**Background**

Carton converters die-cut sheets in piles. The blanks stay tied to the surrounding waste by small nicks, and people break them out by hand or with an air hammer. That is slow, hard on the wrists and damages edges. A converter that runs its own machines and pays for its own repairs wants an automatic blanking and stripping machine. It should free the blanks of a whole pile, one column at a time, while one operator takes the columns off.

**Goals**

- Sheets up to 1020 x 960 mm, in piles up to 75 mm high and 70 kg.
- Blanks up to 400 x 300 mm.
- 24.5 kN of push on a column.
- 15 columns a minute, including the time the operator needs to take each one off.
- Pile support 850 to 1000 mm above the floor, for standing work.
- Wearing parts that the buyer's own fitters can get from the trade and change.

**Constraints**

- Within 3.5 m long, 2.4 m deep and 2.3 m high, with the largest pile loaded; 2000 kg at most, for the hall's lift truck.
- Three-phase 380 V with neutral, 6.3 kW; shop air at 6 bar.
- Two shifts a day in paper dust.
- Hands come near the tools every cycle. Guards are to stand at the distance that ISO 13855 asks.
- 120 machines a year, at a making cost of no more than 30,000 euros each.
- The maker is a sheet-metal and machine shop. Its press brake takes 3 m, and there is no money for casting patterns or moulds.

The designer's answer:

## What the pile asks for

The pile has to be held, brought to the tools at every blank position, and pushed with 24.5 kN while its waste stays put. That force must close through a frame, not through the table. At 15 columns a minute a cycle has 4 s, part of which belongs to the operator.

## Which side moves, and which way the blanks go

| Choice | Taken | Rejected, and why |
|---|---|---|
| Reaching each blank | Pile moves in two axes between fixed tools | Moving tools: ram and head need two axes each, kept in line, and the frame must take 24.5 kN anywhere over the sheet |
| Direction of push | Up | Down: the column ends under the table and needs a conveyor to bring it out |
| Holding the waste | Air cylinder, then spring-shut rod locks | Air alone: 24,500 / 0.6 = 40,800 mm², a 228 mm bore |
| Ram | Hydraulic cylinder | Ball screw of 10 mm lead: 24,500 x 0.010 / (2π x 0.9) = 43 N m of servo torque |

The cost aim settles the last two rows. Four bought locks and one small oil cylinder do what a very large air cylinder and a 4 kW servo axis would do.

The table is 1222 mm wide and travels 920 mm, so the columns stand about 2.2 m apart. In depth, a 960 mm sheet and 1000 mm of travel lead to a 2100 mm table.

## Ram, mould and posts

A 50 mm bore at 125 bar gives 1963 x 12.5 = 24.5 kN. At 19 l/min it rises at 160 mm/s. The 22 mm rod stands 347 mm free at full stroke, too stout for Euler buckling to govern, and bears 24.5 kN / 380 mm² = 64 MPa.

Four hardened 30 mm posts on a 200 mm square keep the lift plate level. The plate picks up an exchangeable mould that waits on two rests under the deck. The mould rises 208 mm, to 3 mm above an 85 mm pile. The two guide plates rest on two 50 x 100 x 8 tubes. Each carries 12.25 kN over 540 mm, at about 39 MPa.

The posts are shafts that the trade sells hardened and tapped, and each runs in two bronze bushes of a catalogue size, 30 x 38 x 40. Bushes with their own flanges and wiper seats would have to come from the maker, so separate spacers and seats do that work. The largest blank puts 0.3 kN m on a post; over the 55 mm between the bushes' middles that is 5.5 kN on a bush, or 4.5 MPa. At a friction of 0.1 the bushes then drag with 2 x 0.1 x 48 / 55 = 17% of the push, which leaves that blank 24.5 / 1.17 = 21 kN.

## The head that holds the waste

A 100 mm air cylinder on the ram's axis lowers the head onto the pile. Strips box in the blank with 2 mm to spare all round. The locks then grip four 25 mm rods.

The rods stand 140 mm left and 300 mm right of the ram, so the left pair takes 300/440 = 68%. That is 16.7 kN against 20 kN of holding force.

The load runs through strips, bars, sills, pillars, head plate, rods and locks into two 80 x 160 x 8 beams. Taken as simply supported, they see about 54 MPa. The bars bear upward under the sills' ledges and the sills under the pillars, so no screw carries the push below the locks. There it passes to the mounting plate through four M8 screws a lock, 16.7 / 8 = 2.1 kN each on the left.

The left pillars push with 9.1 kN each, 202 mm from the rods. If a 250 mm strip of the 20 mm head plate carries that, it sees 110 MPa, and 186 MPa where the foot's slot leaves 148 mm of it, hence 7075-T6. Holes and fatigue are still to be reckoned, and may ask for a thicker plate.

A small air foot rides on the column so that it cannot topple. It slides 155 mm to the ram's axis for work.

## Moving 70 kg of loose sheets

Both slides use 25 mm profile rails and a 25 x 20 ball screw, with the same bearing blocks, motor bell and nut housing.

| Axis | Needs | Has |
|---|---|---|
| Long | about 310 kg with pile (estimate) | 3.2 N m x 2π x 0.9 / 0.02 = 0.9 kN, so 2.9 m/s² |
| Cross | 275 N drag at friction 0.4, about 94 kg | 2.4 N m gives 0.68 kN, so 4.3 m/s² |
| Clamp | 275 N + 70 kg x 4.3 m/s² = 0.58 kN of pull | two 40 mm cylinders, 1.25 kN on two faces, so friction of 0.23 will do |

Neither screw needs a reducer: 500 mm/s is 1500 rpm, and the motors are rated at 3000. Paired 7204 bearings take the thrust.

The clamp squeezes the pile between fingers and ramped lower jaws on the same carriage, so the table is not loaded. Two sliding leaves support the waste up to the front and rear of the tools. Deep beams under their edges take the landing head, 2.5 kN each.

## Pieces, materials and processes

With 120 machines a year and no patterns, everything is cut, bent, welded or machined.

| Pieces | Material | Process, and what it asks |
|---|---|---|
| Base frame, gantry | S235 box section | Sawn, welded; rail seats and screw bed planed afterwards |
| Skin | 2 mm DC01 | Laser, brake, powder coat; the 3.1 m base is longer than the brake, so its front and rear are three panels each |
| Deck, leaves, edge beams | Stainless 304 | Laser, brake; bare metal that paper can slide on |
| Table beams, ribs | Aluminium 6061-T6 | Sawn from extruded bar |
| Carriage | Aluminium 6061-T6 | Laser |
| Bearing blocks, nut housings | Aluminium 6061-T6 | Milled, bored |
| Guide and lift plates, mounting plate | S355 | Laser, drilled; bush seats bored |
| Sills, strip bars | 42CrMo4, bought tempered | Sawn, milled |
| Post spacers, wiper seats | S235 | Turned, pressed over the bushes |
| Facings | NBR | Cut, bonded |

Rails, guide rods, ram posts, bushes, screws, cylinders, locks, valves, pump set and controls are bought.

## Cables, hoses and dust

The table's lines run in an energy chain under the deck, the clamp's in a second one under the table. The head's lines stand in a rolling loop in the hood, above the beams. Oil hoses stay in the base. Rails, nuts and posts have wipers. The cabinet has a foam seal, a cable membrane and a fan filter; the air slots in its hatch still need one.

## Building it and getting back in

1. Weld and plane the base; fit ram unit, mould rests, chute, hydraulic unit and cabinet.
2. Fit the long rails and drive, panel the base, and set in the mould.
3. Set on the table frame, slide in the deck, then add cross drive, leaves, carriage and clamp.
4. Lower the gantry with its head, bolt it down, and fit covers and controls.

The left deck plate lifts out with the gantry in place and bares the motor half of the long drive. The rear pane comes off for greasing the ram. A hatch in the right end gives on to the tank.

## Check against the brief

| Target | Verdict |
|---|---|
| Sheets 1020 x 960 | Met, with 40 mm margins at fence and side lay; blanks under 64 mm wide need more at the side lay, where the long slide's travel ends |
| Pile 75 mm, 70 kg | Met: 85 mm fits; 70 kg is the drives' design load |
| Blanks 400 x 300 | Size met, strength not shown: 48 mm off the ram's axis, 24.5 kN x 48 mm = 1.2 kN m on the posts, about 110 MPa if they share it; one M12 screw ties each to the lift plate, 0.3 kN m / 14 mm = 21 kN a stroke, so that joint must be reckoned for preload and fatigue, or stiffened |
| 24.5 kN | **Missed** by a little on the ram's axis, since the piston's 24.5 kN also lifts about 0.4 kN of plates and mould and drags its seals; the locks hold 29 kN; **missed** by more for the largest blank, which stands off the axis and gets about 21 kN, since the posts drag in their bushes; a full push there needs 125 x 1.17 = 146 bar, more than the relief valve and the pump motor allow at 19 l/min; the ram needs a larger bore, which slows its rise |
| 15 a minute | To be tested: moves take about 2.6 s for 300 x 200 blanks, which leaves 1.4 s for the operator, and about 2.8 s for 400 x 300, which leaves 1.2 s; if he needs longer, the slides must run faster; small blanks at the sheet's edges take longer, since the slides creep over their last 107 mm |
| Table height | Met: 930 mm, within 850 to 1000 |
| Size | To be worked out with the outer guard: 3.12 x 2.16 x 2.0 m with the largest pile leaves 0.24 m of depth for it |
| 2000 kg | To be weighed with the outer guard: 1800 kg, and about 65 kg of oil, which leaves 135 kg for it |
| 6.3 kW, 380 V | Not shown: 5.9 kW is rated output, not draw; a full push draws about 4 / (0.85 x 0.88) = 5.3 kW, and the controls 0.2 kW, so the oil valve must let the pump idle while the slides move |
| Air at 6 bar | Met: the locks open at 4 bar, and all cylinders are sized for 6 |
| Two shifts in dust | To be tested, once fatigue is worked out for 15 x 60 x 16 = 14,400 pushes a day |
| Trade parts | Buying met, changing not shown: rails, screws, bearings, cylinders, seals, bronze bushes and the hardened shafts that serve as posts and rods come from the trade, and facings are cut from stock 3 mm rubber sheet; how ram and bushes come out under table and gantry has to be worked out |
| ISO 13855 | **Missed** |
| 30,000 euros | Not costed, and to be priced before release; rod locks, the oil ram, shared drive pieces and cut sheet serve it |

The light curtains hang on the head, 135 mm outside its sills. At 2000 mm/s of hand speed that allows 0.07 s for everything to stop. The loaded table alone brakes for 0.06 s at peak force. The machine must bring an outer guard round the tools and the table's travel, with the start, reset and stop buttons moved outside it. Its light curtain is set out by hand speed times the measured stopping time, plus the standard's supplement if it resolves less finely than 14 mm. Whether that fits into 2.4 m of depth has to be worked out, and the longer reach eats into the operator's 1.4 s.

Also open, or left to the operator:

- Piles under about 50 mm are too low for the clamp; its fingers need packings, or the buyer must say that he runs none.
- Blanks under about 55 mm need a smaller foot, since the 55 mm one will not pass between the strips.
- The pump motor has no reserve for losses at full force and full speed (125 bar x 19 l/min = 4 kW), so that push must be short.
- The table stops 28 mm from either column, little more than the 25 mm that a finger needs. A hand needs 100 mm, so the outer guard must keep people out of these gaps too.
- The waste skeleton is lifted off by hand.

## Hands still reach the tools and the table

The model that follows doesn't have the outer guard. No machine leaves before it is in and the stopping time is measured.

design.py (build123d, millimetres) builds the pieces and their assembly, and ends with product, the parts list, where each made piece names the folder of its shop programs. Its other words: bodies: what moves as one, the first standing still; joins: how the copies of a body hold; joints: a tree, each at 0 in the pose drawn; stops: copies that meet at the end of a range; couples: gears, screws, belts and cables; followers: pushed along until they touch; cables: drawn only; order: each copy with the way it comes from, and how far; show: about six seconds of the product at work; carries: the load of its use; yearly: how many are made in a year; spec: the ratings, loads, sizes and flows of such a product; drives: what moves each axis; tools: tool points with their payload; unit: two parts of one bought reducer or screw. Part 1 of 6:

FILE: design.py
"""Single-head blanking and stripping machine for piles of die-cut sheets to 1020 x 960."""

from functools import cache
from math import copysign, cos, radians, sin, tan

from build123d import *


# ---------------------------------------------------------------- standards
PITCH = {4: 0.7, 5: 0.8, 6: 1, 8: 1.25, 10: 1.5, 12: 1.75, 16: 2, 20: 2.5}
CLEAR = {4: 4.5, 5: 5.5, 6: 6.6, 8: 9, 10: 11, 12: 13.5, 16: 17.5}
CAP_HEAD = {4: 7, 5: 8.5, 6: 10, 8: 13, 10: 16}
BUTTON_HEAD = {4: 7.6, 5: 9.5, 6: 10.5, 8: 14, 10: 17.5}
KEY = {4: 3, 5: 4, 6: 5, 8: 6, 10: 8, 12: 10}
HEXAGON = {8: (13, 5.3), 10: (16, 6.4), 16: (24, 10), 20: (30, 18)}  # across flats, height
SUNK = 2.24  # ISO 10642 head, in diameters
LEAD_IN, TOOTHED, THICK_WASHER = 0.5, 0.7, 3  # chamfer of seats; DIN 6797 and DIN 7349 washers
CLINCH, STUD = 6.4, 5  # holes for M5 self-clinching nuts and studs
LOW, HIGH = (Align.CENTER, Align.CENTER, Align.MIN), (Align.CENTER, Align.CENTER, Align.MAX)
UP, DOWN, FRONT, REAR, LEFT, RIGHT = Rot(0, 0, 0), Rot(180, 0, 0), Rot(90, 0, 0), Rot(-90, 0, 0), Rot(0, -90, 0), Rot(0, 90, 0)
ABOUT, ACROSS = Rot(0, 0, 180), Rot(0, 0, 90)
BOTH = (-1, 1)  # front and rear, or left and right

# ---------------------------------------------------------------- skin of the base
SHEET, SEAM, LIP, SKIRT_LIP = 2, 3, 28, 23
LEAN = 7
LEANING = Rot(0, LEAN - 90, 0)
BASE_END, BASE_HALF, BEVEL = 1550, 500, 100
SKIRT_Z, LOW_CREASE, HIGH_CREASE, DECK_Z = 15, 120, 710, 810
SEAMS_X = (-340, 330)
WINDOW_W, WINDOW_Z = 380, (210, 605)
REAR_WINDOW = [(-230, 215), (175, 215), (175, 590), (-180, 590)]
PANE, PANE_AT = (450, 435, 4), (-25, 405)  # keeps hands from the ram
REAR_PANE, REAR_PANE_INSET = (490, 450, 4), 15  # comes off for brushing out and greasing the ram
DECK_T, DECK_HALF, CHANNEL_Y, CHANNEL_END = 5, 347, 240, 830
TOOL_OPENING, TOOL_GAP = (-215, 325), 185  # for blanks to 450 x 350
STOPS_X, STOP_Y = (-1165, 1335), -310
STOP_PLATE, STOP_PLATE_SCREWS, STOP_WINDOW = (80, 56), 30, 40
PANEL_SCREWS_X, PANEL_SCREW_Y = (-1340, -880, -420, -250, 250, 420, 880, 1340), 386
END_SCREWS_Z = (220, 610)

# ---------------------------------------------------------------- base frame
TUBE, TUBE_WALL = 100, 8
RUNNER_L, RUNNER_Y, LOW_RUNNER_Z, TOP_RUNNER_Z = 2800, 320, 120, 715
FRAME_TOP, FRAME_FLOOR, FRAME_INNER = TOP_RUNNER_Z + TUBE / 2, LOW_RUNNER_Z + TUBE / 2, RUNNER_Y - TUBE / 2
UPRIGHT_L = TOP_RUNNER_Z - LOW_RUNNER_Z - TUBE
RAM_X, RAM_BAY = -20, 255
UPRIGHTS_X = (-1350, RAM_X - RAM_BAY, RAM_X + RAM_BAY, 1350)
UPRIGHT_TAPS_Z, TIE_TAPS = (450, 550), (-50, 50)
TANK_TIES_X, MIDDLE_TIE_Z, DECK_TIE_X = (850, 1350), 523, 750
FEET_X, FOOT_PLATE = (-1200, 0, 1200), (80, 80, 20)
BEARER, BEARER_X, BEARER_TOP = (50, 100, 8), 180, 360
SEAT, SEAT_X = (300, 740, 40), 1250
RAIL_SEAT = (50, 15)
LEDGE_T, LEDGE_H, LEDGE_W, FOOT_NOTCH = 3, 108, 26, (160, 55)
DECK_POST, DECK_POST_Y = 30, 130
DECK_BAR, DECK_BARS_X, DECK_BAR_SCREWS = (60, 580), (-CHANNEL_END, DECK_TIE_X), (15, 180)
DECK_SCREWS_Y = 200

# ---------------------------------------------------------------- gantry
GANTRY_HALF, THROAT_HALF = 250, 180
TOP_Z, CREASE_Z, SOFFIT_Z = 2000, 1620, 1420
LEFT_OUTER, LEFT_CREASE, LEFT_INNER = -1445, -1150, -1045  # at the deck
HOOD_END = 960  # at the soffit
RIGHT_INNER, RIGHT_OUTER, RIGHT_TOP, RIGHT_SHOULDER = 1170, 1450, 1915, 1225
INFILL_TOP, INFILL_HALF, INFILL_END = 1905, 175, 1230
COLUMN_R, HOOD_R = 70, 60
CREASE_R = 16  # the beam's long crease is rolled round
COLUMN, COLUMNS_X, COLUMN_FOOT, COLUMN_BOLTS = 160, (-1250, 1310), (180, 300, 20), (55, 115)
BEAM, BEAM_Y = (80, 160, 8), 120
BEAM_Z = SOFFIT_Z + SHEET
BEAM_TOP = BEAM_Z + BEAM[1]
BEAM_X = (COLUMNS_X[0] - COLUMN / 2, COLUMNS_X[1] + COLUMN / 2)
CABLE_WAY = 100
STAYS_X, STAY_LIP, STAY_SCREW_Y = (-1100, -750, 800), 40, 100
SOFFIT_SCREWS_X, INFILL_SCREWS_X = (-900, -600, -300, 640, 900), (1010, 1130)
HOOD_SCREWS_X, WRAP_SCREWS_Z, WRAP_INSET = (-900, -300, 300, 900), (900, 1350, 1780), 16
LINER_SCREWS_Z = (980, 1360)
COVER_FEET_X = ((-1390, -1240), (1215, 1415))
SCREEN, SCREEN_AT, SCREEN_CUT, SCREEN_SCREWS = (335, 185, 8), (170, 1725), (300, 150), (160, 85)
REGULATOR, REGULATORS_X, REGULATOR_Z, REGULATOR_CUT, REGULATOR_SCREWS = 80, (-405, -155, 540), 1755, 52, 32
BUTTON_X, BUTTON_PITCH, BUTTON_Z, BUTTON_HOLE = 20, 60, 1575, 22.3
MANIFOLD_X, MANIFOLD_SCREWS = -420, 55

# ---------------------------------------------------------------- linear guides (HGR25 rail, HGH25CA block) and screw drives
RAIL_H, RAIL_PITCH, RAIL_SINK = 22, 60, 9
RAIL_SECTION = [(11.5, 0), (11.5, 7), (8.5, 10), (8.5, 14), (11.5, 17), (11.5, RAIL_H)]
BLOCK, BLOCK_SCREWS, BLOCK_THREAD = (84, 48, 40), 17.5, 8
LONG_RAIL, CROSS_RAIL = 1620, 1200
LONG_RANGE, CROSS_RANGE = (-915, 5), (0, 1000)  # on its buffers the table stays 28 from either column (ISO 13854 asks 25)
LONG_TRAVEL, CROSS_TRAVEL = LONG_RANGE[1] - LONG_RANGE[0], CROSS_RANGE[1] - CROSS_RANGE[0]
SCREW_D, LEAD, JOURNAL, SCREW_TAIL = 25, 20, 20, 15
AXIS_H, BED = 50, (10, 100)
BED_SCREWS_Z, BED_SCREWS_Y, BLOCK_FEET_Y, FEET_WASHER = (-25, 25, 290, 555, 820, 1085), (22, -3), 31, 1.6
BEARING_D, BEARING_W, BEARING_SHOULDER, BEARING_RELIEF = 47, 14, 15, 38
BEARING_BLOCK, FIXED_T, FLOATING_T, FIXED_FEET_Z = (90, 110), 40, 20, -8
BUFFER_L, BUFFER_Y, BLOCK_TOP_X = 25, -42, 22
SWITCH_Y, SWITCH_L, SWITCH_TIP = 45, 50, 12  # it senses 120 mm, so it trips 107 mm before the buffer
NUT_HOUSING, NUT_D, NUT_PCD, NUT_FLANGE = (70, 100, 50), 40, 51, 12  # DIN 69051 flange
NUT_ANGLES = (45, 90, 135, 225, 270, 315)
HANGER_T, HANGER_L, HANGER_FOOT, HANGER_SCREWS = 12, 100, (35, 15), (-39, -13, 13, 39)
MOTOR, MOTOR_SPIGOT, MOTOR_PCD, MOTOR_SHAFT, MOTOR_FLANGE = 80, 70, 90, 19, 10  # 80 mm servo flange
SHIM = 0.5  # chosen at assembly, so that the bell nips the outer rings
BELL_L, BELL_BORE, BELL_NECK, BELL_WEB, BELL_PILOT, BELL_SEAT = 85, 46, 40, 9, 4, BEARING_SHOULDER + 2 * BEARING_W + SHIM - FIXED_T
MOTOR_Z, SERVOS_L = -FIXED_T - BELL_L, (125, 110)
COUPLING, COUPLING_Z, SET_SCREWS = (40, 60), -116, ((7, -70), (8.5, -103))

# ---------------------------------------------------------------- cross table
TABLE_X, TABLE_FRONT, TABLE_REAR, TABLE_TOP = 455, -950, 1150, 930
SADDLE, SADDLE_Y, SADDLE_BLOCKS_X = (1080, 120, 25), 317, 260
SADDLE_Z = FRAME_TOP + RAIL_SEAT[1] + BLOCK[2]
SIDE_BEAM, SIDE_X, SIDE_SCREWS = (60, 50), 510, 35
SIDE_Z = SADDLE_Z + SADDLE[2]
TABLE_INNER, TABLE_OUTER = SIDE_X - SIDE_BEAM[0] / 2, SIDE_X + SIDE_BEAM[0] / 2
BLANK = (300, 200)  # the job that tools and leaves are set for, centred on the ram
LEAF_T, LEAF_SKIRT, LEAF_SCREW_Z, LEAF_SCREWS_Y = 6, TABLE_TOP - SIDE_Z, 875, (-740, -520, 520, 940)
LEAF_SHIM, EDGE_BEAM, EDGE_NOTCH_Z = 1.5, (12, 106), 865
LEAF_HALF = TABLE_INNER - LEAF_SHIM
LEAF_EDGE, LEAF_SETTING = BLANK[1] / 2, (50, TOOL_GAP)  # from the tools' axis: as set, least and most
SIDE_RELIEF = 18  # lets the pusher reach the blanks at the sheet's sides
RIB, RIB_X = (20, 40), 210
RIB_Z = TABLE_TOP - LEAF_T - RIB[1]
END_BEAM, END_BEAMS_Y = 40, (TABLE_FRONT + 25, TABLE_REAR - 25)
END_BEAM_Z = RIB_Z - END_BEAM / 2
HOUSING_X, HOUSING_Z, HOUSING_SLOT = (1005, 1135), (815, 937), 18
HOUSING_POSTS_Y, HOUSING_POST_D, HOUSING_POST_Z = (-850, -380), 20, 870
CLAMP_VALVE_Y, TABLE_EARTH_Y, JUNCTION_Y, SIDE_UNIT_SCREWS = -520, -610, -700, 40
GUARD_Y, GUARD_Z, GUARD_SCREWS_Y = (-60, 1100), (815, 925), (20, 520, 1000)
FENCE_Y, FENCE_T, SIDE_LAY, FENCE_SCREWS_X = -50, 3, 28, (-490, -380, -220, 0, 220, 380, 490)
JAW, JAW_W, TONGUE_PROUD, RAMP, RAMP_ANGLE = 15, 100, 0.5, 8, 15
JAW_FACING, LOWER_JAW, LOWER_JAW_SCREWS = (JAW_W - 4, JAW - 2), (JAW_W, 45, 8), (30, 13)
STOP_PIN, STOP_PIN_WAY, SIDE_PIN_Y = (12, 41), 16, -39
CARRIAGE, CARRIAGE_ARM, CARRIAGE_BLOCKS_Y = (120, 20), (70, 200), (47, 157)
CARRIAGE_Z = SIDE_Z + SIDE_BEAM[1] + BLOCK[2]
CLAMP_X, CLAMP_Y, CLAMP_BODY, CLAMP_STROKE, CLAMP_FEET, CLAMP_YOKE_SCREWS = 300, 52, (120, 54), 50, (67, 17), 22
CLAMP_SLOT = CLAMP_BODY[0] + 8
LOOP_TRAY, LOOP_TRAY_X, LOOP_TRAY_Y, LOOP_TRAY_SCREWS = (60, 20), CLAMP_X, (362, 490), 15
CLAMP_BAR, CLAMP_BAR_X, CLAMP_BAR_Z = (1080, 80, 8), 10, 980
RUBBER = 3
CHAIN_TRAY_X, CHAIN_TRAY_Z, CHAIN_TRAY_W, CHAIN_TRAY_SCREWS_X, CHAIN_TRAY_SCREW_Z = (-420, 640), 610, 100, (-380, 110, 600), 700
CHAIN_ARM_T, CHAIN_ARM_Z = 4, 741
CHAIN_BRACKET, CHAIN_CHEEK, CHAIN_Y, CHAIN_ENDS_X = (40, 72, 18), 8, -212, (-40, TABLE_X + 30)

# ---------------------------------------------------------------- head
HEAD_X, HEAD_STROKE, FOOT_STROKE = 135, 175, 125
FOOT_SETTING = HEAD_X - RAM_X  # the foot's cylinder slides from the frame's middle to the ram's axis
MOUNT_X, MOUNT_HALF, MOUNT_T, MOUNT_SCREWS_X, MOUNT_OPENING = (-240, 580), 175, 10, (-200, 170, 540), (270, 160)
HEAD, HEAD_TOP, HEAD_PLATE_T = (680, 530), 1410, 20
PILLAR = 35
PILLARS = [(size - PILLAR) / 2 for size in HEAD]
STRIP_Z, STRIP_T = 1110, 12
SILL_Z, SILL, SILL_LEDGE_T, SILL_SLOT_Y = STRIP_Z + STRIP_T, (65, 35), 10, 214  # the sills stand 12 above the strips, to clear the pile clamp by 4
SILL_SLOTS = [((a, SILL_SLOT_Y), (b, SILL_SLOT_Y)) for a, b in ((-322, -182), (-162, 162), (182, 322))]
PILLAR_L = HEAD_TOP - HEAD_PLATE_T - SILL_Z - SILL[1]
GUIDE_D, GUIDE_L, GUIDE_X, GUIDES, BUSHING_PCD = 25, 430, 60, (220, 45), 51  # LMF25LUU bushings
LOCK, LOCK_SCREWS, LOCK_CAP_T = (120, 64, 120), (48, 22), 10
BRIDGE, BRIDGE_Y, BRIDGE_POST = (136, 50, 20), 52, (25, 110)
CYLINDER_PLATE, CYLINDER_SCREWS, CYLINDER_SPIGOT = (200, 300, 20), 44.5, 55  # ISO 15552, 100 bore
FOOT_BARREL, FOOT_D, FOOT_T, FOOT_TOP = 48, 55, 20, 1235
FOOT_FLANGE, FOOT_SCREWS_X, FOOT_CLAMP_T = (88, 70, 8), 34, 6
SENSORS_X, SENSOR_Y, SENSOR, SENSOR_SCREWS, SENSOR_LEAD = (-160, 260), -100, (75, 50, 23), 28, (-35, -65)
HOLDER, HOLDER_NOSE, HOLDER_SCREWS_Z = (183, 275, 6), 220, (60, 170)
CURTAIN, CURTAIN_SCREWS_Z = (28, 30, 215), (30, 185)
STRIP_GAP, LONG_STRIP_W, SHORT_STRIP_W, SHORT_STRIP_SCREWS = 2, 20, 25, 70
STRIP_BAR, STRIP_SLOT, STRIP_SLOT_Y = (40, 2 * (HEAD[1] / 2 - PILLAR - 2), SILL[1] - SILL_LEDGE_T), 11, (20, 188)
STRIP_BAR_X, LONG_STRIP_Y = BLANK[0] / 2 + STRIP_GAP + SHORT_STRIP_W / 2, BLANK[1] / 2 + STRIP_GAP + LONG_STRIP_W / 2  # from the blank's middle
LONG_STRIP_L, SHORT_STRIP_L = 2 * STRIP_BAR_X + SHORT_STRIP_W, BLANK[1]

# ---------------------------------------------------------------- ram and mould
RAM_STROKE, RAM_BARREL, RAM_ROD, RAM_FLANGE, RAM_SCREWS = 280, 65, 22, (68, 150, 20), (22, 62)
GUIDE_PLATE, GUIDE_PLATE_SCREWS_Y, GUIDE_DOWEL, GUIDE_DOWEL_Y = (390, 280, 20), 60, (10, 60), 110
LOWER_PLATE_TOP = BEARER_TOP + GUIDE_PLATE[2]
UPPER_PLATE_TOP = LOWER_PLATE_TOP + RAM_FLANGE[2] + GUIDE_PLATE[2]
POST_D, POST_L, POSTS = 30, 445, 100
BUSH_D, BUSH_L, BUSH_PROUD, PRESS, RUNNING = 38, 40, 5, 0.04, 0.05  # a lower bush stands up into its spacer; pressing in closes its bore to 30
SPACER_D, WIPER, WIPER_SEAT, NIPPLE_Z = 56, (38, 7), (50, 25), 10
LIFT_PLATE, LIFT_Z, STRIKER, STRIKER_SCREWS = (250, 250, 20), 485, (170, 170, 8), 65
REST, REST_X, REST_SCREWS_Y = (155, 200, 12), 135, 60
REST_PINS_D, REST_PIN_X, REST_PIN_PLAY = (18, 22), 160, 0.5  # unlike, so that a mould goes in one way only
FLAT_SWITCH, FLAT_SWITCH_SCREWS, MOULD_SWITCH_X = (40, 26, 12), 10, 208
MOULD_Z = MIDDLE_TIE_Z + TUBE / 2 + REST[2]
MOULD_BASE, MOULD_POSTS, MOULD_POST_D, PUSHER_T, DOWEL, DOWEL_X = (370, 180, 15), (90, 60), 30, 12, (10, 20), 50
PUSHER_INSET = 5
MOULD_POST_L = DECK_Z - PUSHER_T - MOULD_Z - MOULD_BASE[2]
MOULD_LIFT = LIFT_Z + LIFT_PLATE[2] + STRIKER[2] + RAM_STROKE - MOULD_Z
REST_PIN_L = MOULD_LIFT + MOULD_BASE[2]  # the base stays on its pins, and under the deck's face, over the whole lift

# ---------------------------------------------------------------- waste chute, hydraulic unit and cabinet
CHUTE_X = (UPRIGHTS_X[2] + TUBE / 2, DECK_TIE_X - TUBE / 2)
CHUTE_SIDE = [(-165, 770), (494, 250), (494, 600), (130, 640), (130, 770)]
WASTE_OPENING = (380, 690, 150)
WASTE_OUTLET, WASTE_OUTLET_AT, HATCH_SWITCH_AT = (340, 340), (530, 410), (474, 550)
SERVICE_OPENING, SERVICE_Z, SIGHT_HOLE = (520, 470), 425, 50
TANK, TANK_WALL, TANK_X, TANK_LID_T, TANK_FOOT, MOUNTS_Y, MOUNT_H = (600, 430, 310), 3, 1100, 10, (60, 510, 8), 238, 20
TANK_END_X, TANK_PORTS_Y, TANK_PORTS_Z, TANK_BOSS = TANK[0] / 2 - 10, -160, (25, 255), (32, 12)  # drain plug and level eye
CLEANING_D, CLEANING_Y, COVER_D, COVER_PCD, COVER_RING_T, COVER_T, GASKET_SQUEEZE = 190, 45, 250, 222, 10, 5, 0.5
DIP_TUBE, STRAINER, STRAINER_THREAD = (22, 220), (42, 88), 12
TANK_Z = FRAME_FLOOR + MOUNT_H + TANK_FOOT[2]
LID_TOP = TANK_Z + TANK[2] + TANK_LID_T
PUMP_MOTOR_AT, PUMP_MOTOR_FEET, PUMP_AXIS, PUMP_FACE, PUMP_PCD = (130, 90), (70, 95), 112, -150, 130  # IEC 112M, B34
VALVES_AT, VALVES_FEET, COOLER_AT, COOLER_FEET = (-200, -140), 72, (140, -150), 135
FILLER_AT, LEVEL_AT, SUCTION_AT, RETURN_AT, TANK_EARTH_AT = (255, -68), (-60, -90), (-265, 90), (-30, -40), (-270, 190)
CABINET_X, CABINET_Y, CABINET_TOP, CABINET_FEET_X = (-1300, -500), (230, 495), 660, (-1100, -700)
CABINET_BACK = CABINET_Y[0] + SHEET
DIN_L, DIN_X, DINS_Z, DIN_SCREWS = 500, -1030, (540, 300), 238  # EN 60715 rail, 35 x 7.5
AMPLIFIERS_X, AMPLIFIER_Z, AMPLIFIER_SCREWS = (-700, -600), 500, 85
CABINET_SLOT, CABINET_SLOT_R, FAN_AT, FAN_SCREWS, MAINS_AT = (-650, 228, 250, 66), 12, (380, 560), 52.5, (430, 230)
HATCH_X, HATCH_Z, HATCH_LAP = (-1385, -515), (190, 640), 25
INLETS_X, INLETS_Z, EARTH_AT = -1450, (230, 500), (-1253, 400)
DIN_SIZES = {"Isolator": (60, 85, 75), "Breaker": (54, 85, 72), "Pump contactor": (45, 130, 95), "Drive contactor": (45, 80, 90), "Mains terminals": (50, 55, 50),
             "Power supply": (65, 125, 115), "PLC": (150, 90, 85), "Safety relay": (45, 100, 115), "Terminals": (110, 55, 50)}
ISOLATOR_X, ISOLATOR_SHAFT, FAN_FILTER_T, FOAM_SQUEEZE = -1235, 10, 10, 0.28
FOAM_W, HATCH_SEAL_L = 7, HATCH_Z[1] - HATCH_Z[0] - 20
BREAKERS_X, PUMP_CONTACTOR_X, CONTACTORS_X = (-1165, -1105, -1045), -975, (-915, -860)
MAINS_TERMINALS_X, SUPPLY_X, PLC_X, RELAY_X, TERMINALS_X = -1235, -1165, -1045, -945, -865


# ================================================================ features
def on(way, points):
    """Places at the points, whose z axes look the given way."""
    return [Pos(*p) * way for p in points]


def corners(x, y, z=0):
    return [(a * x, b * y, z) for a in BOTH for b in BOTH]


def ring(pcd, z=0, angles=(45, 135, 225, 315)):
    return [(pcd / 2 * cos(radians(a)), pcd / 2 * sin(radians(a)), z) for a in angles]


def within(frames, places):
    return [frame * place for frame in frames for place in places]


def leaning(x, z, foot=DECK_Z):
    """Where an edge that stands at x at its foot has leant to at height z."""
    return x + (z - foot) * tan(radians(LEAN))


def drill(d, places, depth):
    with Locations(*places):
        Hole(d / 2, depth)


def tap(m, places, depth):
    """Blind threads; the tap drill goes three pitches deeper."""
    core = round(m - PITCH[m] + 0.01, 1) / 2
    drill(m, places, depth)
    drill(2 * core, places, depth + 3 * PITCH[m])
    with Locations(*[p * Pos(0, 0, -depth - 3 * PITCH[m]) * DOWN for p in places]):
        Cone(core, 0, core / tan(radians(59)), align=LOW, mode=Mode.SUBTRACT)


def sink(m, places, depth):
    """Countersunk clearance holes."""
    drill(CLEAR[m], places, depth)
    with Locations(*places):
        Cone(CLEAR[m] / 2, SUNK * m / 2, (SUNK * m - CLEAR[m]) / 2, align=HIGH, mode=Mode.SUBTRACT)


def seat(d, places, depth):
    """Bores with a lead-in."""
    drill(d, places, depth)
    with Locations(*places):
        Cone(d / 2, d / 2 + LEAD_IN, LEAD_IN, align=HIGH, mode=Mode.SUBTRACT)


def slab(length, width, t, r=5):
    """A plate that stands on z = 0."""
    with BuildSketch() as outline:
        RectangleRounded(length, width, r)
    extrude(outline.sketch, t)


def prism(points, amount, plane=Plane.XY, mode=Mode.ADD, both=False):
    with BuildSketch(plane) as outline:
        Polygon(*points, align=None)
    extrude(outline.sketch, amount, dir=plane.z_dir, both=both, mode=mode)


def turned(points, mode=Mode.ADD):
    """A body of revolution from (radius, z) points."""
    with BuildSketch(Plane.XZ) as outline:
        Polygon(*points, align=None)
    revolve(outline.sketch, Axis.Z, mode=mode)


def block(size, place=(0, 0, 0), mode=Mode.ADD):
    with Locations(place):
        Box(*size, align=LOW, mode=mode)


def disc(d, z0, z1, places=((0, 0, 0),), mode=Mode.ADD):
    with Locations(*places), Locations((0, 0, z0)):
        Cylinder(d / 2, z1 - z0, align=LOW, mode=mode)


def hexagon(flats, z0, z1, mode=Mode.ADD):
    with BuildSketch(Plane.XY.offset(z0)) as outline:
        RegularPolygon(flats / 2, 6, major_radius=False)
    extrude(outline.sketch, z1 - z0, mode=mode)


def slots(length, width, places, depth):
    """Round-ended slots along each place's x axis."""
    with BuildSketch(*[Plane(p) for p in places]) as outline:
        SlotOverall(length, width)
    for face in outline.sketch.faces():
        extrude(face, depth, both=True, mode=Mode.SUBTRACT)


def window(length, width, place, depth, r=5):
    with BuildSketch(Plane(place)) as outline:
        RectangleRounded(length, width, r)
    extrude(outline.sketch, depth, both=True, mode=Mode.SUBTRACT)


def box_section(width, height, wall, length, plane=Plane.YZ):
    """Hollow section about the plane's normal, centred on its length."""
    with BuildSketch(plane) as section:
        RectangleRounded(width, height, 2 * wall)
        RectangleRounded(width - 2 * wall, height - 2 * wall, wall, mode=Mode.SUBTRACT)
    extrude(section.sketch, length / 2, both=True)


def rod(d, length, m, depth):
    """A round bar on z = 0, chamfered and tapped at both ends."""
    turned([(0, 0), (d / 2 - 1, 0), (d / 2, 1), (d / 2, length - 1), (d / 2 - 1, length), (0, length)])
    tap(m, [DOWN, Pos(0, 0, length)], depth)


def flange(a, b, way):
    """The outline of a flange on the edge from a to b."""
    return [a, b, Vector(b) + Vector(way), Vector(a) + Vector(way)]


def fold(outlines, t=SHEET, radii=(), corner=None):
    """Bent sheet. Each outline is a flat of the outside, drawn to the sharp corners; its first edge lies on an earlier flat, and is
    bent inward with a relief at each end. radii: inside the first bends, if not t. corner: (point, radius) rounds the first flat."""
    whole = [Face(Wire.make_polygon(points)) for points in outlines]
    flats, inward, relief = list(whole), {}, 3 * t
    if corner:
        flats[0] = flats[0].fillet_2d(corner[1], [flats[0].vertices().sort_by_distance(corner[0])[0]])
    for child, points in enumerate(outlines[1:], 1):
        a, b = Vector(points[0]), Vector(points[1])
        along, length, middle = (b - a).normalized(), (b - a).length, (a + b) / 2
        parent = next(k for k in range(child) if whole[k].is_inside(middle, 0.01))
        ways = {k: next(w for s in BOTH if whole[k].is_inside(middle + (w := whole[k].normal_at().cross(along) * s), 0.01)) for k in (parent, child)}
        angle, outer = 180 - ways[parent].get_angle(ways[child]), (radii[child - 1] if child <= len(radii) else t) + t
        setback = outer * tan(radians(angle / 2))
        covered = lambda u: all(whole[k].is_inside(a + along * u + w * (setback + t), 0.001) for k, w in ways.items())
        start, end = next(u for u in range(99) if covered(u)), next(length - u for u in range(99) if covered(length - u))
        for k, other in ((parent, child), (child, parent)):
            strip = lambda u, v, deep: Face(Wire.make_polygon(flange(a + along * u - ways[k], a + along * v - ways[k], ways[k] * (deep + 1))))
            notches = strip(-relief, start, setback + t), strip(end, length + relief, setback + t)
            flats[k] = flats[k].cut(strip(-relief, length + relief, setback), *notches).faces().sort_by(SortBy.AREA)[-1]
            inward[k] = (ways[other] - ways[k] * ways[other].dot(ways[k])).normalized()
        edge = a + ways[parent] * setback
        section = Face(Wire.make_polygon(flange(edge + along * start, edge + along * end, inward[parent] * t)))
        revolve(section, Axis(edge + inward[parent] * outer, inward[parent].cross(ways[parent])), angle)
    for k, flat in enumerate(flats):
        extrude(flat, t, dir=inward[k])


def on_rail(length, z=0):
    """The screws of a rail that lies along x."""
    count = length // RAIL_PITCH
    return [((k - (count - 1) / 2) * RAIL_PITCH, 0, z) for k in range(count)]


# ================================================================ screw patterns that two pieces share
LONG = Location(Plane((TABLE_X + LONG_RANGE[0] - BUFFER_L - NUT_HOUSING[2] / 2, FRAME_INNER - BED[0] - AXIS_H, TOP_RUNNER_Z), (0, -1, 0), (1, 0, 0)))
CROSS = Location(Plane((TABLE_X + TABLE_OUTER + BED[0] + AXIS_H, -14, 880), (1, 0, 0), (0, 1, 0)))
DRIVES = (LONG, CROSS)  # each has z along its screw from the fixed bearing block, x away from its bed and y downward
FAR = lambda travel: travel + 2 * BUFFER_L + NUT_HOUSING[2]
FAR_ENDS = (LONG * Pos(0, 0, FAR(LONG_TRAVEL)), CROSS * Pos(0, 0, FAR(CROSS_TRAVEL)))
NUTS = (LONG * Pos(0, 0, BUFFER_L - LONG_RANGE[0]), CROSS * Pos(0, 0, BUFFER_L - CROSS_RANGE[0]))
HANGER_X = NUT_HOUSING[0] / 2 + HANGER_T
HANGER_RISE = (SADDLE_Z + SADDLE[2] / 2 - LONG.position.Z, CARRIAGE_Z + CARRIAGE[1] / 2 - CROSS.position.Z)
HANGER_Y = NUTS[1].position.Y + NUT_HOUSING[2] / 2 - FENCE_Y
BED_SCREWS = on(RIGHT, [(-AXIS_H, y, z) for y, zs in zip(BED_SCREWS_Y, (BED_SCREWS_Z, BED_SCREWS_Z[:2])) for z in zs])
BED_TAPS = [p * Pos(0, 0, -BED[0]) for p in BED_SCREWS]
HANGER_FEET = on(LEFT, [(-HANGER_X, a * HANGER_FOOT[0], NUT_HOUSING[2] / 2 + b * HANGER_FOOT[1]) for a in BOTH for b in BOTH])
TABLE, SLIDE, RAM, HEAD_AXIS, TANK_LID = Pos(TABLE_X, 0, 0), Pos(TABLE_X, FENCE_Y, CARRIAGE_Z), Pos(RAM_X, 0, 0), Pos(HEAD_X, 0, 0), Pos(TANK_X, 0, LID_TOP)
SADDLES = [Pos(TABLE_X, -SADDLE_Y, SADDLE_Z) * ABOUT, Pos(TABLE_X, SADDLE_Y, SADDLE_Z)]
SADDLE_BLOCKS = [Pos(s * SADDLE_BLOCKS_X, RUNNER_Y - SADDLE_Y, 0) for s in BOTH]
CARRIAGE_BLOCKS = [Pos(s * SIDE_X, y, 0) for s in BOTH for y in CARRIAGE_BLOCKS_Y]
CLAMPS = [Pos(s * CLAMP_X, CLAMP_Y, CARRIAGE[1]) for s in BOTH]
CROSS_RAIL_Y = TABLE_REAR - CROSS_RAIL / 2
BASE_LEFT = lambda z: leaning(-BASE_END, z, LOW_CREASE)
END_SCREWS = {-1: [(BASE_LEFT(z) + 18, BASE_HALF, z) for z in END_SCREWS_Z], 1: [(BASE_END - 18, BASE_HALF, z) for z in END_SCREWS_Z]}
HATCH_SCREWS = [(x, BASE_HALF, z) for x in (HATCH_X[0], sum(HATCH_X) / 2, HATCH_X[1]) for z in (HATCH_Z[0] - HATCH_LAP / 2, HATCH_Z[1] + HATCH_LAP / 2)]
WASTE_HATCH, SERVICE_HATCH = Pos(WASTE_OUTLET_AT[0], BASE_HALF, WASTE_OUTLET_AT[1]) * REAR, Pos(BASE_END, 0, SERVICE_Z) * RIGHT * ACROSS
LAP_SCREWS = lambda opening: on(UP, corners(*[(size + HATCH_LAP) / 2 for size in opening]))
WASTE_HATCH_SCREWS, SERVICE_HATCH_SCREWS = within([WASTE_HATCH], LAP_SCREWS(WASTE_OUTLET)), within([SERVICE_HATCH], LAP_SCREWS(SERVICE_OPENING))
REAR_PANE_PLACE, REAR_PANE_HOLES = Pos(PANE_AT[0], BASE_HALF, PANE_AT[1]) * REAR, on(UP, corners(*[size / 2 - REAR_PANE_INSET for size in REAR_PANE[:2]]))
REAR_PANE_SCREWS = within([REAR_PANE_PLACE], REAR_PANE_HOLES)
STOP_PLATES, STOP_PLATE_HOLES = [Pos(x, STOP_Y, DECK_Z) for x in STOPS_X], [Pos(s * STOP_PLATE_SCREWS, 0, 0) for s in BOTH]
SEAT_SCREWS_X = SEAT_X - SEAT[0] / 2 + 20
DECK_SCREWS = [(x, s * y, DECK_Z) for x, y in ((-SEAT_SCREWS_X, DECK_SCREWS_Y), (UPRIGHTS_X[1], DECK_POST_Y), (SEAT_SCREWS_X, DECK_SCREWS_Y)) for s in BOTH]
DECK_SCREWS += [(bar + x, y, DECK_Z) for bar in DECK_BARS_X for x, y, _ in corners(*DECK_BAR_SCREWS)]
COVER_FEET = {end: [(x, s * (half - WRAP_INSET), DECK_Z + SHEET) for s in BOTH for x in xs] for end, half, xs in zip(BOTH, (GANTRY_HALF, THROAT_HALF), COVER_FEET_X)}
STAY_TOPS = [(x + STAY_LIP / 2, s * STAY_SCREW_Y, TOP_Z) for x in STAYS_X for s in BOTH]
LEFT_WRAP_SCREWS = [p for s in BOTH for y in [s * (GANTRY_HALF - WRAP_INSET)] for p in on(LEANING, [(leaning(LEFT_OUTER, z), y, z) for z in WRAP_SCREWS_Z]) + [Pos(STAY_TOPS[0][0], y, TOP_Z)]]
RIGHT_WRAP_SCREWS = [p for s in BOTH for y in [s * (THROAT_HALF - WRAP_INSET)] for p in on(RIGHT, [(RIGHT_OUTER, y, z) for z in WRAP_SCREWS_Z]) + [Pos(COLUMNS_X[1], y, RIGHT_TOP)]]
LINER_SCREWS = on(LEFT, [(RIGHT_INNER - SHEET, s * (THROAT_HALF - WRAP_INSET), z) for s in BOTH for z in LINER_SCREWS_Z])
HOOD_SCREWS = on(UP, [(x, s * (GANTRY_HALF - WRAP_INSET), TOP_Z) for s in BOTH for x in HOOD_SCREWS_X])
SCREEN_PLACE = Pos(SCREEN_AT[0], -GANTRY_HALF, SCREEN_AT[1]) * FRONT
REGULATOR_PLACES = on(FRONT, [(x, -GANTRY_HALF, REGULATOR_Z) for x in REGULATORS_X])
BEVEL_SLOPE = (GANTRY_HALF - THROAT_HALF) / (CREASE_Z - SOFFIT_Z)
BUTTONS = [Location(Plane((BUTTON_X + k * BUTTON_PITCH, -THROAT_HALF - (BUTTON_Z - SOFFIT_Z) * BEVEL_SLOPE, BUTTON_Z), (1, 0, 0), (0, -1, -BEVEL_SLOPE))) for k in range(6)]
HOUSING_SCREWS = [p * Pos(BLOCK_TOP_X, -BEARING_BLOCK[1] / 2 - SHEET, z) * FRONT for p, z in ((CROSS, -FIXED_T / 2), (FAR_ENDS[1], FLOATING_T / 2))]
DINS = on(REAR, [(DIN_X, CABINET_BACK, z) for z in DINS_Z])
AMPLIFIERS = on(REAR, [(x, CABINET_BACK, AMPLIFIER_Z) for x in AMPLIFIERS_X])
EARTH = Pos(EARTH_AT[0], CABINET_BACK, EARTH_AT[1]) * REAR
FAN = Pos(CABINET_X[1] - SHEET, *FAN_AT) * LEFT
CHUTE_SCREWS = on(RIGHT, [(CHUTE_X[0] + SHEET, RUNNER_Y, z) for z in UPRIGHT_TAPS_Z]) + on(LEFT, [(CHUTE_X[1] - SHEET, y, TOP_RUNNER_Z) for y in TIE_TAPS])
CABINET_SCREWS = on(RIGHT, [(CABINET_X[0] + SHEET, RUNNER_Y, z) for z in UPRIGHT_TAPS_Z]) + on(UP, [(x, RUNNER_Y, FRAME_FLOOR + SHEET) for x in CABINET_FEET_X])
FLAT_SWITCH_HOLES = on(DOWN, [(s * FLAT_SWITCH_SCREWS, 0, 0) for s in BOTH])
HATCH_SWITCH = Pos(CHUTE_X[1] - SHEET, *HATCH_SWITCH_AT) * LEFT * ACROSS
CHAIN_BRACKET_HOLES = on(DOWN, [(0, s * (CHAIN_BRACKET[1] - CHAIN_CHEEK) / 2, 0) for s in BOTH])
COVER_HOLES = on(UP, ring(COVER_PCD, 0, range(0, 360, 45)))
ISOLATOR_HANDLE = Pos(ISOLATOR_X, BASE_HALF + SHEET, DINS_Z[0]) * REAR
LOOP_TRAY_FEET = on(DOWN, [(LOOP_TRAY_X + s * LOOP_TRAY_SCREWS, LOOP_TRAY_Y[0], SADDLE_Z - SHEET) for s in BOTH])
LOOP_TRAY_TAB = on(FRONT, [(LOOP_TRAY_X + s * LOOP_TRAY_SCREWS, END_BEAMS_Y[1] - END_BEAM / 2 - SHEET, END_BEAM_Z) for s in BOTH])
HATCH_STUD = Pos(EARTH_AT[0], BASE_HALF + SHEET, EARTH_AT[1]) * FRONT


# ================================================================ base frame: one weldment
@cache
def make_top_runner(side):
    """The front one carries the chain tray; the long drive's bed is welded to the rear one."""
    with BuildPart() as part:
        box_section(TUBE, TUBE, TUBE_WALL, RUNNER_L)
        if side < 0:
            drill(6, on(REAR, [(x, TUBE / 2, CHAIN_TRAY_SCREW_Z - TOP_RUNNER_Z) for x in CHAIN_TRAY_SCREWS_X]), TUBE_WALL + 1)
    return part.part


@cache
def make_bottom_runner():
    with BuildPart() as part:
        box_section(TUBE, TUBE, TUBE_WALL, RUNNER_L)
        drill(24, on(DOWN, [(x, 0, -TUBE / 2) for x in FEET_X]), TUBE_WALL + 1)
        drill(6, on(UP, [(x, 0, TUBE / 2) for x in CABINET_FEET_X]), TUBE_WALL + 1)
    return part.part


@cache
def make_upright():
    """Its threads take cabinet, chute and air unit, and vent it."""
    with BuildPart() as part:
        box_section(TUBE, TUBE, TUBE_WALL, UPRIGHT_L, Plane.XY)
        heights = [z - FRAME_FLOOR - UPRIGHT_L / 2 for z in UPRIGHT_TAPS_Z]
        drill(6, on(RIGHT, [(TUBE / 2, 0, z) for z in heights]) + on(REAR, [(0, TUBE / 2, z) for z in heights]), TUBE_WALL + 1)
    return part.part


@cache
def make_tie():
    """Its threads take tank mounts, mould rests and chute, and vent it."""
    with BuildPart() as part:
        box_section(TUBE, TUBE, TUBE_WALL, 2 * FRAME_INNER)
        drill(8, on(UP, [(s * x, 0, TUBE / 2) for s in BOTH for x in (REST_SCREWS_Y, MOUNTS_Y)]), TUBE_WALL + 1)
        drill(6, on(REAR, [(x, TUBE / 2, 0) for x in TIE_TAPS]), TUBE_WALL + 1)
    return part.part


@cache
def make_ram_bearer():
    with BuildPart() as part:
        box_section(*BEARER, 2 * RUNNER_Y + TUBE)
        drill(8, on(UP, [(s * GUIDE_PLATE_SCREWS_Y, 0, BEARER[1] / 2) for s in BOTH]), BEARER[2] + 1)
    return part.part


@cache
def make_rail_seat():
    with BuildPart() as part:
        block((LONG_RAIL, *RAIL_SEAT))
        drill(6, on(UP, on_rail(LONG_RAIL)), RAIL_SEAT[1])
    return part.part


@cache
def make_column_seat(end):
    with BuildPart() as part:
        slab(*SEAT, r=10)
        column, stop = COLUMNS_X[end > 0] - end * SEAT_X, STOPS_X[end > 0] - end * SEAT_X
        drill(CABLE_WAY, [Pos(column, 0, 0)], SEAT[2])
        slots(150, 56, [Pos(stop, STOP_Y + 47, 0) * ACROSS], SEAT[2])
        drill(16, within([Pos(column, 0, 0)], on(UP, corners(*COLUMN_BOLTS))), SEAT[2])
        tap(6, on(UP, [(end * (SEAT_SCREWS_X - SEAT_X), s * DECK_SCREWS_Y, SEAT[2]) for s in BOTH]), 14)
    return part.part


@cache
def make_foot_plate():
    with BuildPart() as part:
        slab(*FOOT_PLATE)
        drill(20, [UP], FOOT_PLATE[2])
    return part.part


@cache
def make_panel_ledge(hole, feet=()):
    """The upper one takes clinch nuts; the lower one the studs that the panels drop onto, and is notched for a spanner at each foot."""
    ends = [-RUNNER_L / 2, *[x + s * FOOT_NOTCH[0] / 2 for x in feet for s in BOTH], RUNNER_L / 2]
    notches = [(x + s * FOOT_NOTCH[0] / 2, 0, z) for x in feet for s in BOTH for z in (0, -FOOT_NOTCH[1])[::-s]]
    wall = [(ends[0], 0, -LEDGE_H), (ends[0], 0, 0), *notches, (ends[-1], 0, 0), (ends[-1], 0, -LEDGE_H)]
    with BuildPart() as part:
        fold([wall, *[flange((a, 0, 0), (b, 0, 0), (0, LEDGE_W, 0)) for a, b in zip(ends[::2], ends[1::2])]], LEDGE_T)
        drill(hole, on(UP, [(x, PANEL_SCREW_Y - RUNNER_Y - TUBE / 2, 0) for x in PANEL_SCREWS_X]), LEDGE_T)
    return part.part


@cache
def make_deck_post():
    with BuildPart() as part:
        height = DECK_Z - DECK_T - MIDDLE_TIE_Z - TUBE / 2
        block((DECK_POST, DECK_POST, height))
        tap(6, [Pos(0, 0, height)], 14)
    return part.part


@cache
def make_deck_bar():
    with BuildPart() as part:
        block((*DECK_BAR, SEAT[2]))
        tap(6, on(UP, corners(*DECK_BAR_SCREWS, SEAT[2])), 14)
    return part.part


# ================================================================ skin of the base; covers are drawn about the machine's origin
def panel_ends(bay):
    """x of a panel's left and right edge at height z; bay is -1, 0 or 1."""
    right = lambda z: BASE_END - SHEET - (BEVEL + 1 if z in (SKIRT_Z, DECK_Z) else 0.1)
    return {-1: (lambda z: BASE_LEFT(z) + SHEET + 0.3, lambda z: SEAMS_X[0] - SEAM),
            0: (lambda z: SEAMS_X[0] + SEAM / 2, lambda z: SEAMS_X[1] - SEAM / 3),
            1: (lambda z: SEAMS_X[1] + SEAM / 3, right)}[bay]


@cache
def make_panel(side, bay):
    """Face, two bevels and two lips. The rear ones are"""
    left, right = panel_ends(bay)
    edge = lambda y, z: [(left(z), side * y, z), (right(z), side * y, z)]
    band = lambda a, b: edge(*a) + edge(*b)[::-1]
    low, high, top, bottom = (BASE_HALF, LOW_CREASE), (BASE_HALF, HIGH_CREASE), (BASE_HALF - BEVEL, DECK_Z), (BASE_HALF - BEVEL, SKIRT_Z)
    with BuildPart() as part:
        fold([band(low, high), band(high, top), band(low, bottom), band(top, (DECK_HALF + 1, DECK_Z)), band(bottom, (BASE_HALF - BEVEL - SKIRT_LIP, SKIRT_Z))])
        screws = [x for x in PANEL_SCREWS_X if left(DECK_Z) < x < right(DECK_Z)]
        drill(CLEAR[5], on(UP, [(x, side * PANEL_SCREW_Y, DECK_Z) for x in screws]), SHEET)
        drill(7, on(DOWN, [(x, side * PANEL_SCREW_Y, SKIRT_Z) for x in screws]), SHEET)
        face = lambda x, z: Pos(x, side * BASE_HALF, z) * REAR
        if (side, bay) == (-1, 0):
            window(WINDOW_W, WINDOW_Z[1] - WINDOW_Z[0], face(RAM_X, sum(WINDOW_Z) / 2), SHEET, 2)
        if (side, bay) == (1, 0):
            prism(REAR_WINDOW, SHEET, Plane.XZ.offset(-BASE_HALF), Mode.SUBTRACT, both=True)
            drill(CLINCH, REAR_PANE_SCREWS, SHEET)
        if (side, bay) == (1, -1):
            window(HATCH_X[1] - HATCH_X[0], HATCH_Z[1] - HATCH_Z[0], face(sum(HATCH_X) / 2, sum(HATCH_Z) / 2), SHEET)
            drill(CLINCH, on(REAR, HATCH_SCREWS), SHEET)
            drill(25.5, [face(INLETS_X, z) for z in INLETS_Z], SHEET)
        if (side, bay) == (1, 1):
            window(*WASTE_OUTLET, WASTE_HATCH, SHEET)
            drill(CLINCH, WASTE_HATCH_SCREWS, SHEET)
            slots(160, 8, [face(TANK_X + s * 100, 480 + 24 * k) for s in BOTH for k in range(8)], SHEET)
        if side > 0 and bay:
            drill(CLEAR[5], on(REAR, END_SCREWS[bay]), SHEET)
    return part.part


@cache
def make_end_panel(end):
    """Welded to its front panel; its lip is screwed to the rear one."""
    x = BASE_LEFT if end < 0 else lambda z: BASE_END - (BEVEL if z in (SKIRT_Z, DECK_Z) else 0)
    edge = lambda half, z: [(x(z), -half, z), (x(z), half - SHEET, z)]
    low, high, top, bottom = edge(BASE_HALF, LOW_CREASE), edge(BASE_HALF, HIGH_CREASE), edge(BASE_HALF - BEVEL, DECK_Z), edge(BASE_HALF - BEVEL, SKIRT_Z)
    lip = flange(*[(x(z), BASE_HALF - SHEET, z) for z in (LOW_CREASE + 20, HIGH_CREASE - 20)], (-end * (LIP + 4), 0, 0))
    with BuildPart() as part:
        if end < 0:
            fold([bottom + [low[1], high[1], top[1], top[0], high[0], low[0]], lip])
        else:
            fold([low + high[::-1], lip, high + top[::-1], low + bottom[::-1]])
            window(*SERVICE_OPENING, SERVICE_HATCH, SHEET)
            drill(CLINCH, SERVICE_HATCH_SCREWS, SHEET)
        drill(CLINCH, on(REAR, END_SCREWS[end]), 2 * SHEET)
    return part.part


@cache
def make_hatch():
    """Closes the cabinet"""
    centre = Pos(sum(HATCH_X) / 2, BASE_HALF, sum(HATCH_Z) / 2) * REAR
    with BuildPart() as part:
        slab(HATCH_X[1] - HATCH_X[0] + 2 * HATCH_LAP, HATCH_Z[1] - HATCH_Z[0] + 2 * HATCH_LAP, SHEET, 10)
        drill(CLEAR[5], within([centre.inverse()], on(REAR, HATCH_SCREWS)), SHEET)
        drill(BUTTON_HOLE, [centre.inverse() * ISOLATOR_HANDLE], SHEET + 1)
        drill(STUD, [centre.inverse() * HATCH_STUD], SHEET)
        slots(140, 4, on(UP, [(-200, 100 + 14 * k) for k in range(7)]), SHEET)
    return part.part


@cache
def make_waste_hatch():
    """Shuts the chute's outlet; the machine stops when it is off"""
    with BuildPart() as part:
        slab(*[size + 2 * HATCH_LAP for size in WASTE_OUTLET], SHEET, 10)
        drill(CLEAR[5], LAP_SCREWS(WASTE_OUTLET), SHEET)
    return part.part


@cache
def make_service_hatch():
    """Gives on to filler, drain and cleaning cover; the level eye is read through it"""
    with BuildPart() as part:
        slab(*[size + 2 * HATCH_LAP for size in SERVICE_OPENING], SHEET, 10)
        drill(CLEAR[5], LAP_SCREWS(SERVICE_OPENING), SHEET)
        drill(SIGHT_HOLE, [SERVICE_HATCH.inverse() * Pos(BASE_END, TANK_PORTS_Y, TANK_Z + TANK_PORTS_Z[1]) * RIGHT], SHEET)
    return part.part


@cache
def make_rear_pane():
    with BuildPart() as part:
        slab(*REAR_PANE)
        drill(CLEAR[6], REAR_PANE_HOLES, REAR_PANE[2])
    return part.part


def deck_plate(half):
    """A deck plate from its rear half's outline, countersunk for the screws within it."""
    xs = [x for x, _ in half]
    prism(half + [(x, -y) for x, y in half[::-1]], DECK_T)
    sink(6, on(UP, [(x, y, DECK_T) for x, y, _ in DECK_SCREWS if min(xs) < x < max(xs)]), DECK_T)


def column_holes(end):
    """The deck's holes for a column, its covers and its stop button."""
    window(COLUMN_FOOT[0] + 4, COLUMN_FOOT[1] + 4, Pos(COLUMNS_X[end > 0], 0, 0), DECK_T, 3)
    window(STOP_WINDOW, STOP_WINDOW, Pos(STOPS_X[end > 0], STOP_Y, 0), DECK_T)
    drill(4, on(UP, [(x, y, 0) for x, y, _ in COVER_FEET[end]]) + within([Pos(STOPS_X[end > 0], STOP_Y, 0)], STOP_PLATE_HOLES), DECK_T)


@cache
def make_column_deck():
    with BuildPart() as part:
        deck_plate([(BASE_LEFT(DECK_Z) + SEAM, DECK_HALF), (-CHANNEL_END - 0.5, DECK_HALF)])
        column_holes(-1)
    return part.part


@cache
def make_left_deck():
    """Lifts out between the rails, with the gantry in place, and bares the long drive"""
    with BuildPart() as part:
        deck_plate([(0.5 - CHANNEL_END, CHANNEL_Y), (RAM_X - 0.5, CHANNEL_Y), (RAM_X - 0.5, TOOL_GAP), (TOOL_OPENING[0], TOOL_GAP)])
    return part.part


@cache
def make_right_deck():
    """Open over the rails, the mould and the waste chute"""
    with BuildPart() as part:
        deck_plate([(BASE_END - BEVEL - SEAM, DECK_HALF), (CHANNEL_END, DECK_HALF), (CHANNEL_END, CHANNEL_Y), (RAM_X + 0.5, CHANNEL_Y), (RAM_X + 0.5, TOOL_GAP), (TOOL_OPENING[1], TOOL_GAP)])
        window(WASTE_OPENING[1] - WASTE_OPENING[0], 2 * WASTE_OPENING[2], Pos(sum(WASTE_OPENING[:2]) / 2, 0, 0), DECK_T, 20)
        column_holes(1)
    return part.part


@cache
def make_stop_plate():
    """Takes a stop button and its ring nut, and lifts off the deck with them"""
    with BuildPart() as part:
        slab(*STOP_PLATE, SHEET)
        drill(BUTTON_HOLE, [UP], SHEET)
        drill(CLEAR[4], STOP_PLATE_HOLES, SHEET)
    return part.part


# ================================================================ gantry frame: one weldment
COLUMN_Z = FRAME_TOP + SEAT[2] + COLUMN_FOOT[2]

@cache
def make_column():
    with BuildPart() as part:
        box_section(COLUMN, COLUMN, TUBE_WALL, BEAM_TOP - COLUMN_Z, Plane.XY)
    return part.part


@cache
def make_column_foot():
    with BuildPart() as part:
        slab(*COLUMN_FOOT)
        drill(CABLE_WAY, [UP], COLUMN_FOOT[2])
        drill(CLEAR[16], on(UP, corners(*COLUMN_BOLTS)), COLUMN_FOOT[2])
    return part.part


@cache
def make_beam():
    with BuildPart() as part:
        box_section(*BEAM, BEAM_X[1] - BEAM_X[0])
        face = lambda way, xs, s: on(way, [(x - sum(BEAM_X) / 2, 0, s * BEAM[1] / 2) for x in xs])
        drill(8, face(DOWN, MOUNT_SCREWS_X, -1), BEAM[2] + 1)
        drill(5, face(DOWN, SOFFIT_SCREWS_X + INFILL_SCREWS_X, -1), BEAM[2] + 1)
        drill(6, face(UP, [x + STAY_LIP / 2 for x in STAYS_X] + [MANIFOLD_X + s * MANIFOLD_SCREWS for s in BOTH], 1), BEAM[2] + 1)
    return part.part


@cache
def make_cylinder_plate():
    with BuildPart() as part:
        slab(*CYLINDER_PLATE)
        drill(CYLINDER_SPIGOT + 1, [UP], CYLINDER_PLATE[2])
        drill(CLEAR[10], on(UP, corners(CYLINDER_SCREWS, CYLINDER_SCREWS)), CYLINDER_PLATE[2])
    return part.part


@cache
def make_hood_stay():
    with BuildPart() as part:
        half, height = BEAM_Y + BEAM[0] / 2, TOP_Z - SHEET - BEAM_TOP
        low, high = [(0, -half, 0), (0, half, 0)], [(0, -half, height), (0, half, height)]
        fold([low + high[::-1], flange(*low, (STAY_LIP, 0, 0)), flange(*high, (STAY_LIP, 0, 0))])
        window(height - 100, 2 * half - 70, Pos(0, 0, height / 2) * RIGHT, SHEET, 30)
        drill(CLEAR[6], on(UP, [(STAY_LIP / 2, s * BEAM_Y, 0) for s in BOTH]), SHEET)
        drill(CLINCH, on(UP, [(STAY_LIP / 2, s * STAY_SCREW_Y, height) for s in BOTH]), SHEET)
    return part.part


# ================================================================ skin of the gantry
def beside(places, side):
    return [p for p in places if p.position.Y * side > 0]


@cache
def make_left_cover(side):
    """Face, bevel and half the inner wall of the leaning column."""
    y, top, inward = side * GANTRY_HALF, TOP_Z - SHEET, (0, -side * LIP, 0)
    outer = lambda z: (leaning(LEFT_OUTER + SHEET / cos(radians(LEAN)), z), y, z)
    crease = lambda z: (leaning(LEFT_CREASE, z), y, z)
    inner = [(leaning(LEFT_INNER, z), side * THROAT_HALF, z) for z in (DECK_Z + 1, SOFFIT_Z)]
    with BuildPart() as part:
        fold([[outer(DECK_Z), crease(DECK_Z), crease(top), outer(top)],
              [crease(DECK_Z + 1), crease(CREASE_Z), inner[1], inner[0]],
              flange(*inner, (0, -side * (THROAT_HALF - 1), 0)),
              flange(outer(DECK_Z + 40), outer(top - COLUMN_R - 10), inward),
              flange((outer(top)[0] + COLUMN_R + 10, y, top), (crease(top)[0] - 20, y, top), inward),
              flange((LEFT_OUTER + 35, y, DECK_Z), (LEFT_CREASE - 50, y, DECK_Z), inward)], corner=(outer(top), COLUMN_R - SHEET))
        drill(CLINCH, beside(LEFT_WRAP_SCREWS, side), 2 * SHEET + 1)
        drill(CLEAR[4], beside(on(UP, COVER_FEET[-1]), side), SHEET)
    return part.part


@cache
def make_left_wrap():
    with BuildPart() as part:
        edge = lambda x, z: [(leaning(x, z), s * GANTRY_HALF, z) for s in BOTH]
        knee = edge(LEFT_OUTER, TOP_Z)
        fold([knee + edge(LEFT_OUTER, DECK_Z + 1)[::-1], knee + edge(LEFT_CREASE, TOP_Z)[::-1]], radii=[COLUMN_R - SHEET])
        drill(CLEAR[5], LEFT_WRAP_SCREWS + on(UP, STAY_TOPS[:2]), SHEET + 1)
    return part.part


SOFFITS_X = ((leaning(LEFT_INNER + SEAM, SOFFIT_Z), MOUNT_X[0] - 2), (MOUNT_X[1] + 2, HOOD_END - SHEET - 0.2))


@cache
def make_beam_cover(side):
    """Face, bevel and top lip."""
    y, top = side * GANTRY_HALF, TOP_Z - SHEET
    left = lambda z: (leaning(LEFT_CREASE + SEAM, z), y, z)
    right = lambda z: (leaning(SOFFITS_X[1][1], z, SOFFIT_Z), y, z)
    low = [(x, side * THROAT_HALF, SOFFIT_Z) for x in (SOFFITS_X[1][1], SOFFITS_X[0][0])]
    with BuildPart() as part:
        fold([[left(CREASE_Z), right(CREASE_Z), right(top), left(top)], [left(CREASE_Z), right(CREASE_Z), *low],
              flange((left(top)[0] + 20, y, top), (right(top)[0] - HOOD_R - 25, y, top), (0, -side * LIP, 0))], radii=[CREASE_R], corner=(right(top), HOOD_R - SHEET))
        drill(CLINCH, beside(HOOD_SCREWS, side), 2 * SHEET)
        if side < 0:
            window(*SCREEN_CUT, SCREEN_PLACE, SHEET, 2)
            drill(REGULATOR_CUT, REGULATOR_PLACES, SHEET)
            drill(CLEAR[4], within([SCREEN_PLACE], on(UP, corners(*SCREEN_SCREWS))) + within(REGULATOR_PLACES, [Pos(s * REGULATOR_SCREWS, 0, 0) for s in BOTH]), SHEET)
            drill(BUTTON_HOLE, BUTTONS, SHEET + 1)
    return part.part


@cache
def make_soffit(k):
    """Half the beam's underside, to the left (0) or right (1) of the head's mounting plate; welded to the cover's bevel."""
    with BuildPart() as part:
        prism(flange(*[(x, 1, 0) for x in SOFFITS_X[k]], (0, THROAT_HALF - SHEET - 0.9, 0)), SHEET / 2, both=True)
        drill(CLEAR[5], [Pos(x, BEAM_Y, 0) for x in SOFFIT_SCREWS_X if SOFFITS_X[k][0] < x < SOFFITS_X[k][1]], SHEET)
    return part.part


@cache
def make_beam_wrap():
    """The beam's top and right end, notched over the infill."""
    half = [(GANTRY_HALF, TOP_Z), (GANTRY_HALF, CREASE_Z), (THROAT_HALF + 30 * BEVEL_SLOPE, SOFFIT_Z + 30), (INFILL_HALF + 2, SOFFIT_Z + 30), (INFILL_HALF + 2, INFILL_TOP + 2)]
    wall = [(leaning(HOOD_END, z, SOFFIT_Z), y, z) for y, z in [(-GANTRY_HALF, TOP_Z)] + half + [(-y, z) for y, z in half[:0:-1]]]
    with BuildPart() as part:
        fold([flange(wall[0], wall[1], (leaning(LEFT_CREASE + SEAM, TOP_Z) - wall[0][0], 0, 0)), wall], radii=[HOOD_R - SHEET])
        drill(CLEAR[5], HOOD_SCREWS + on(UP, STAY_TOPS[2:]), SHEET)
    return part.part


INFILL_X = (HOOD_END + INFILL_END) / 2
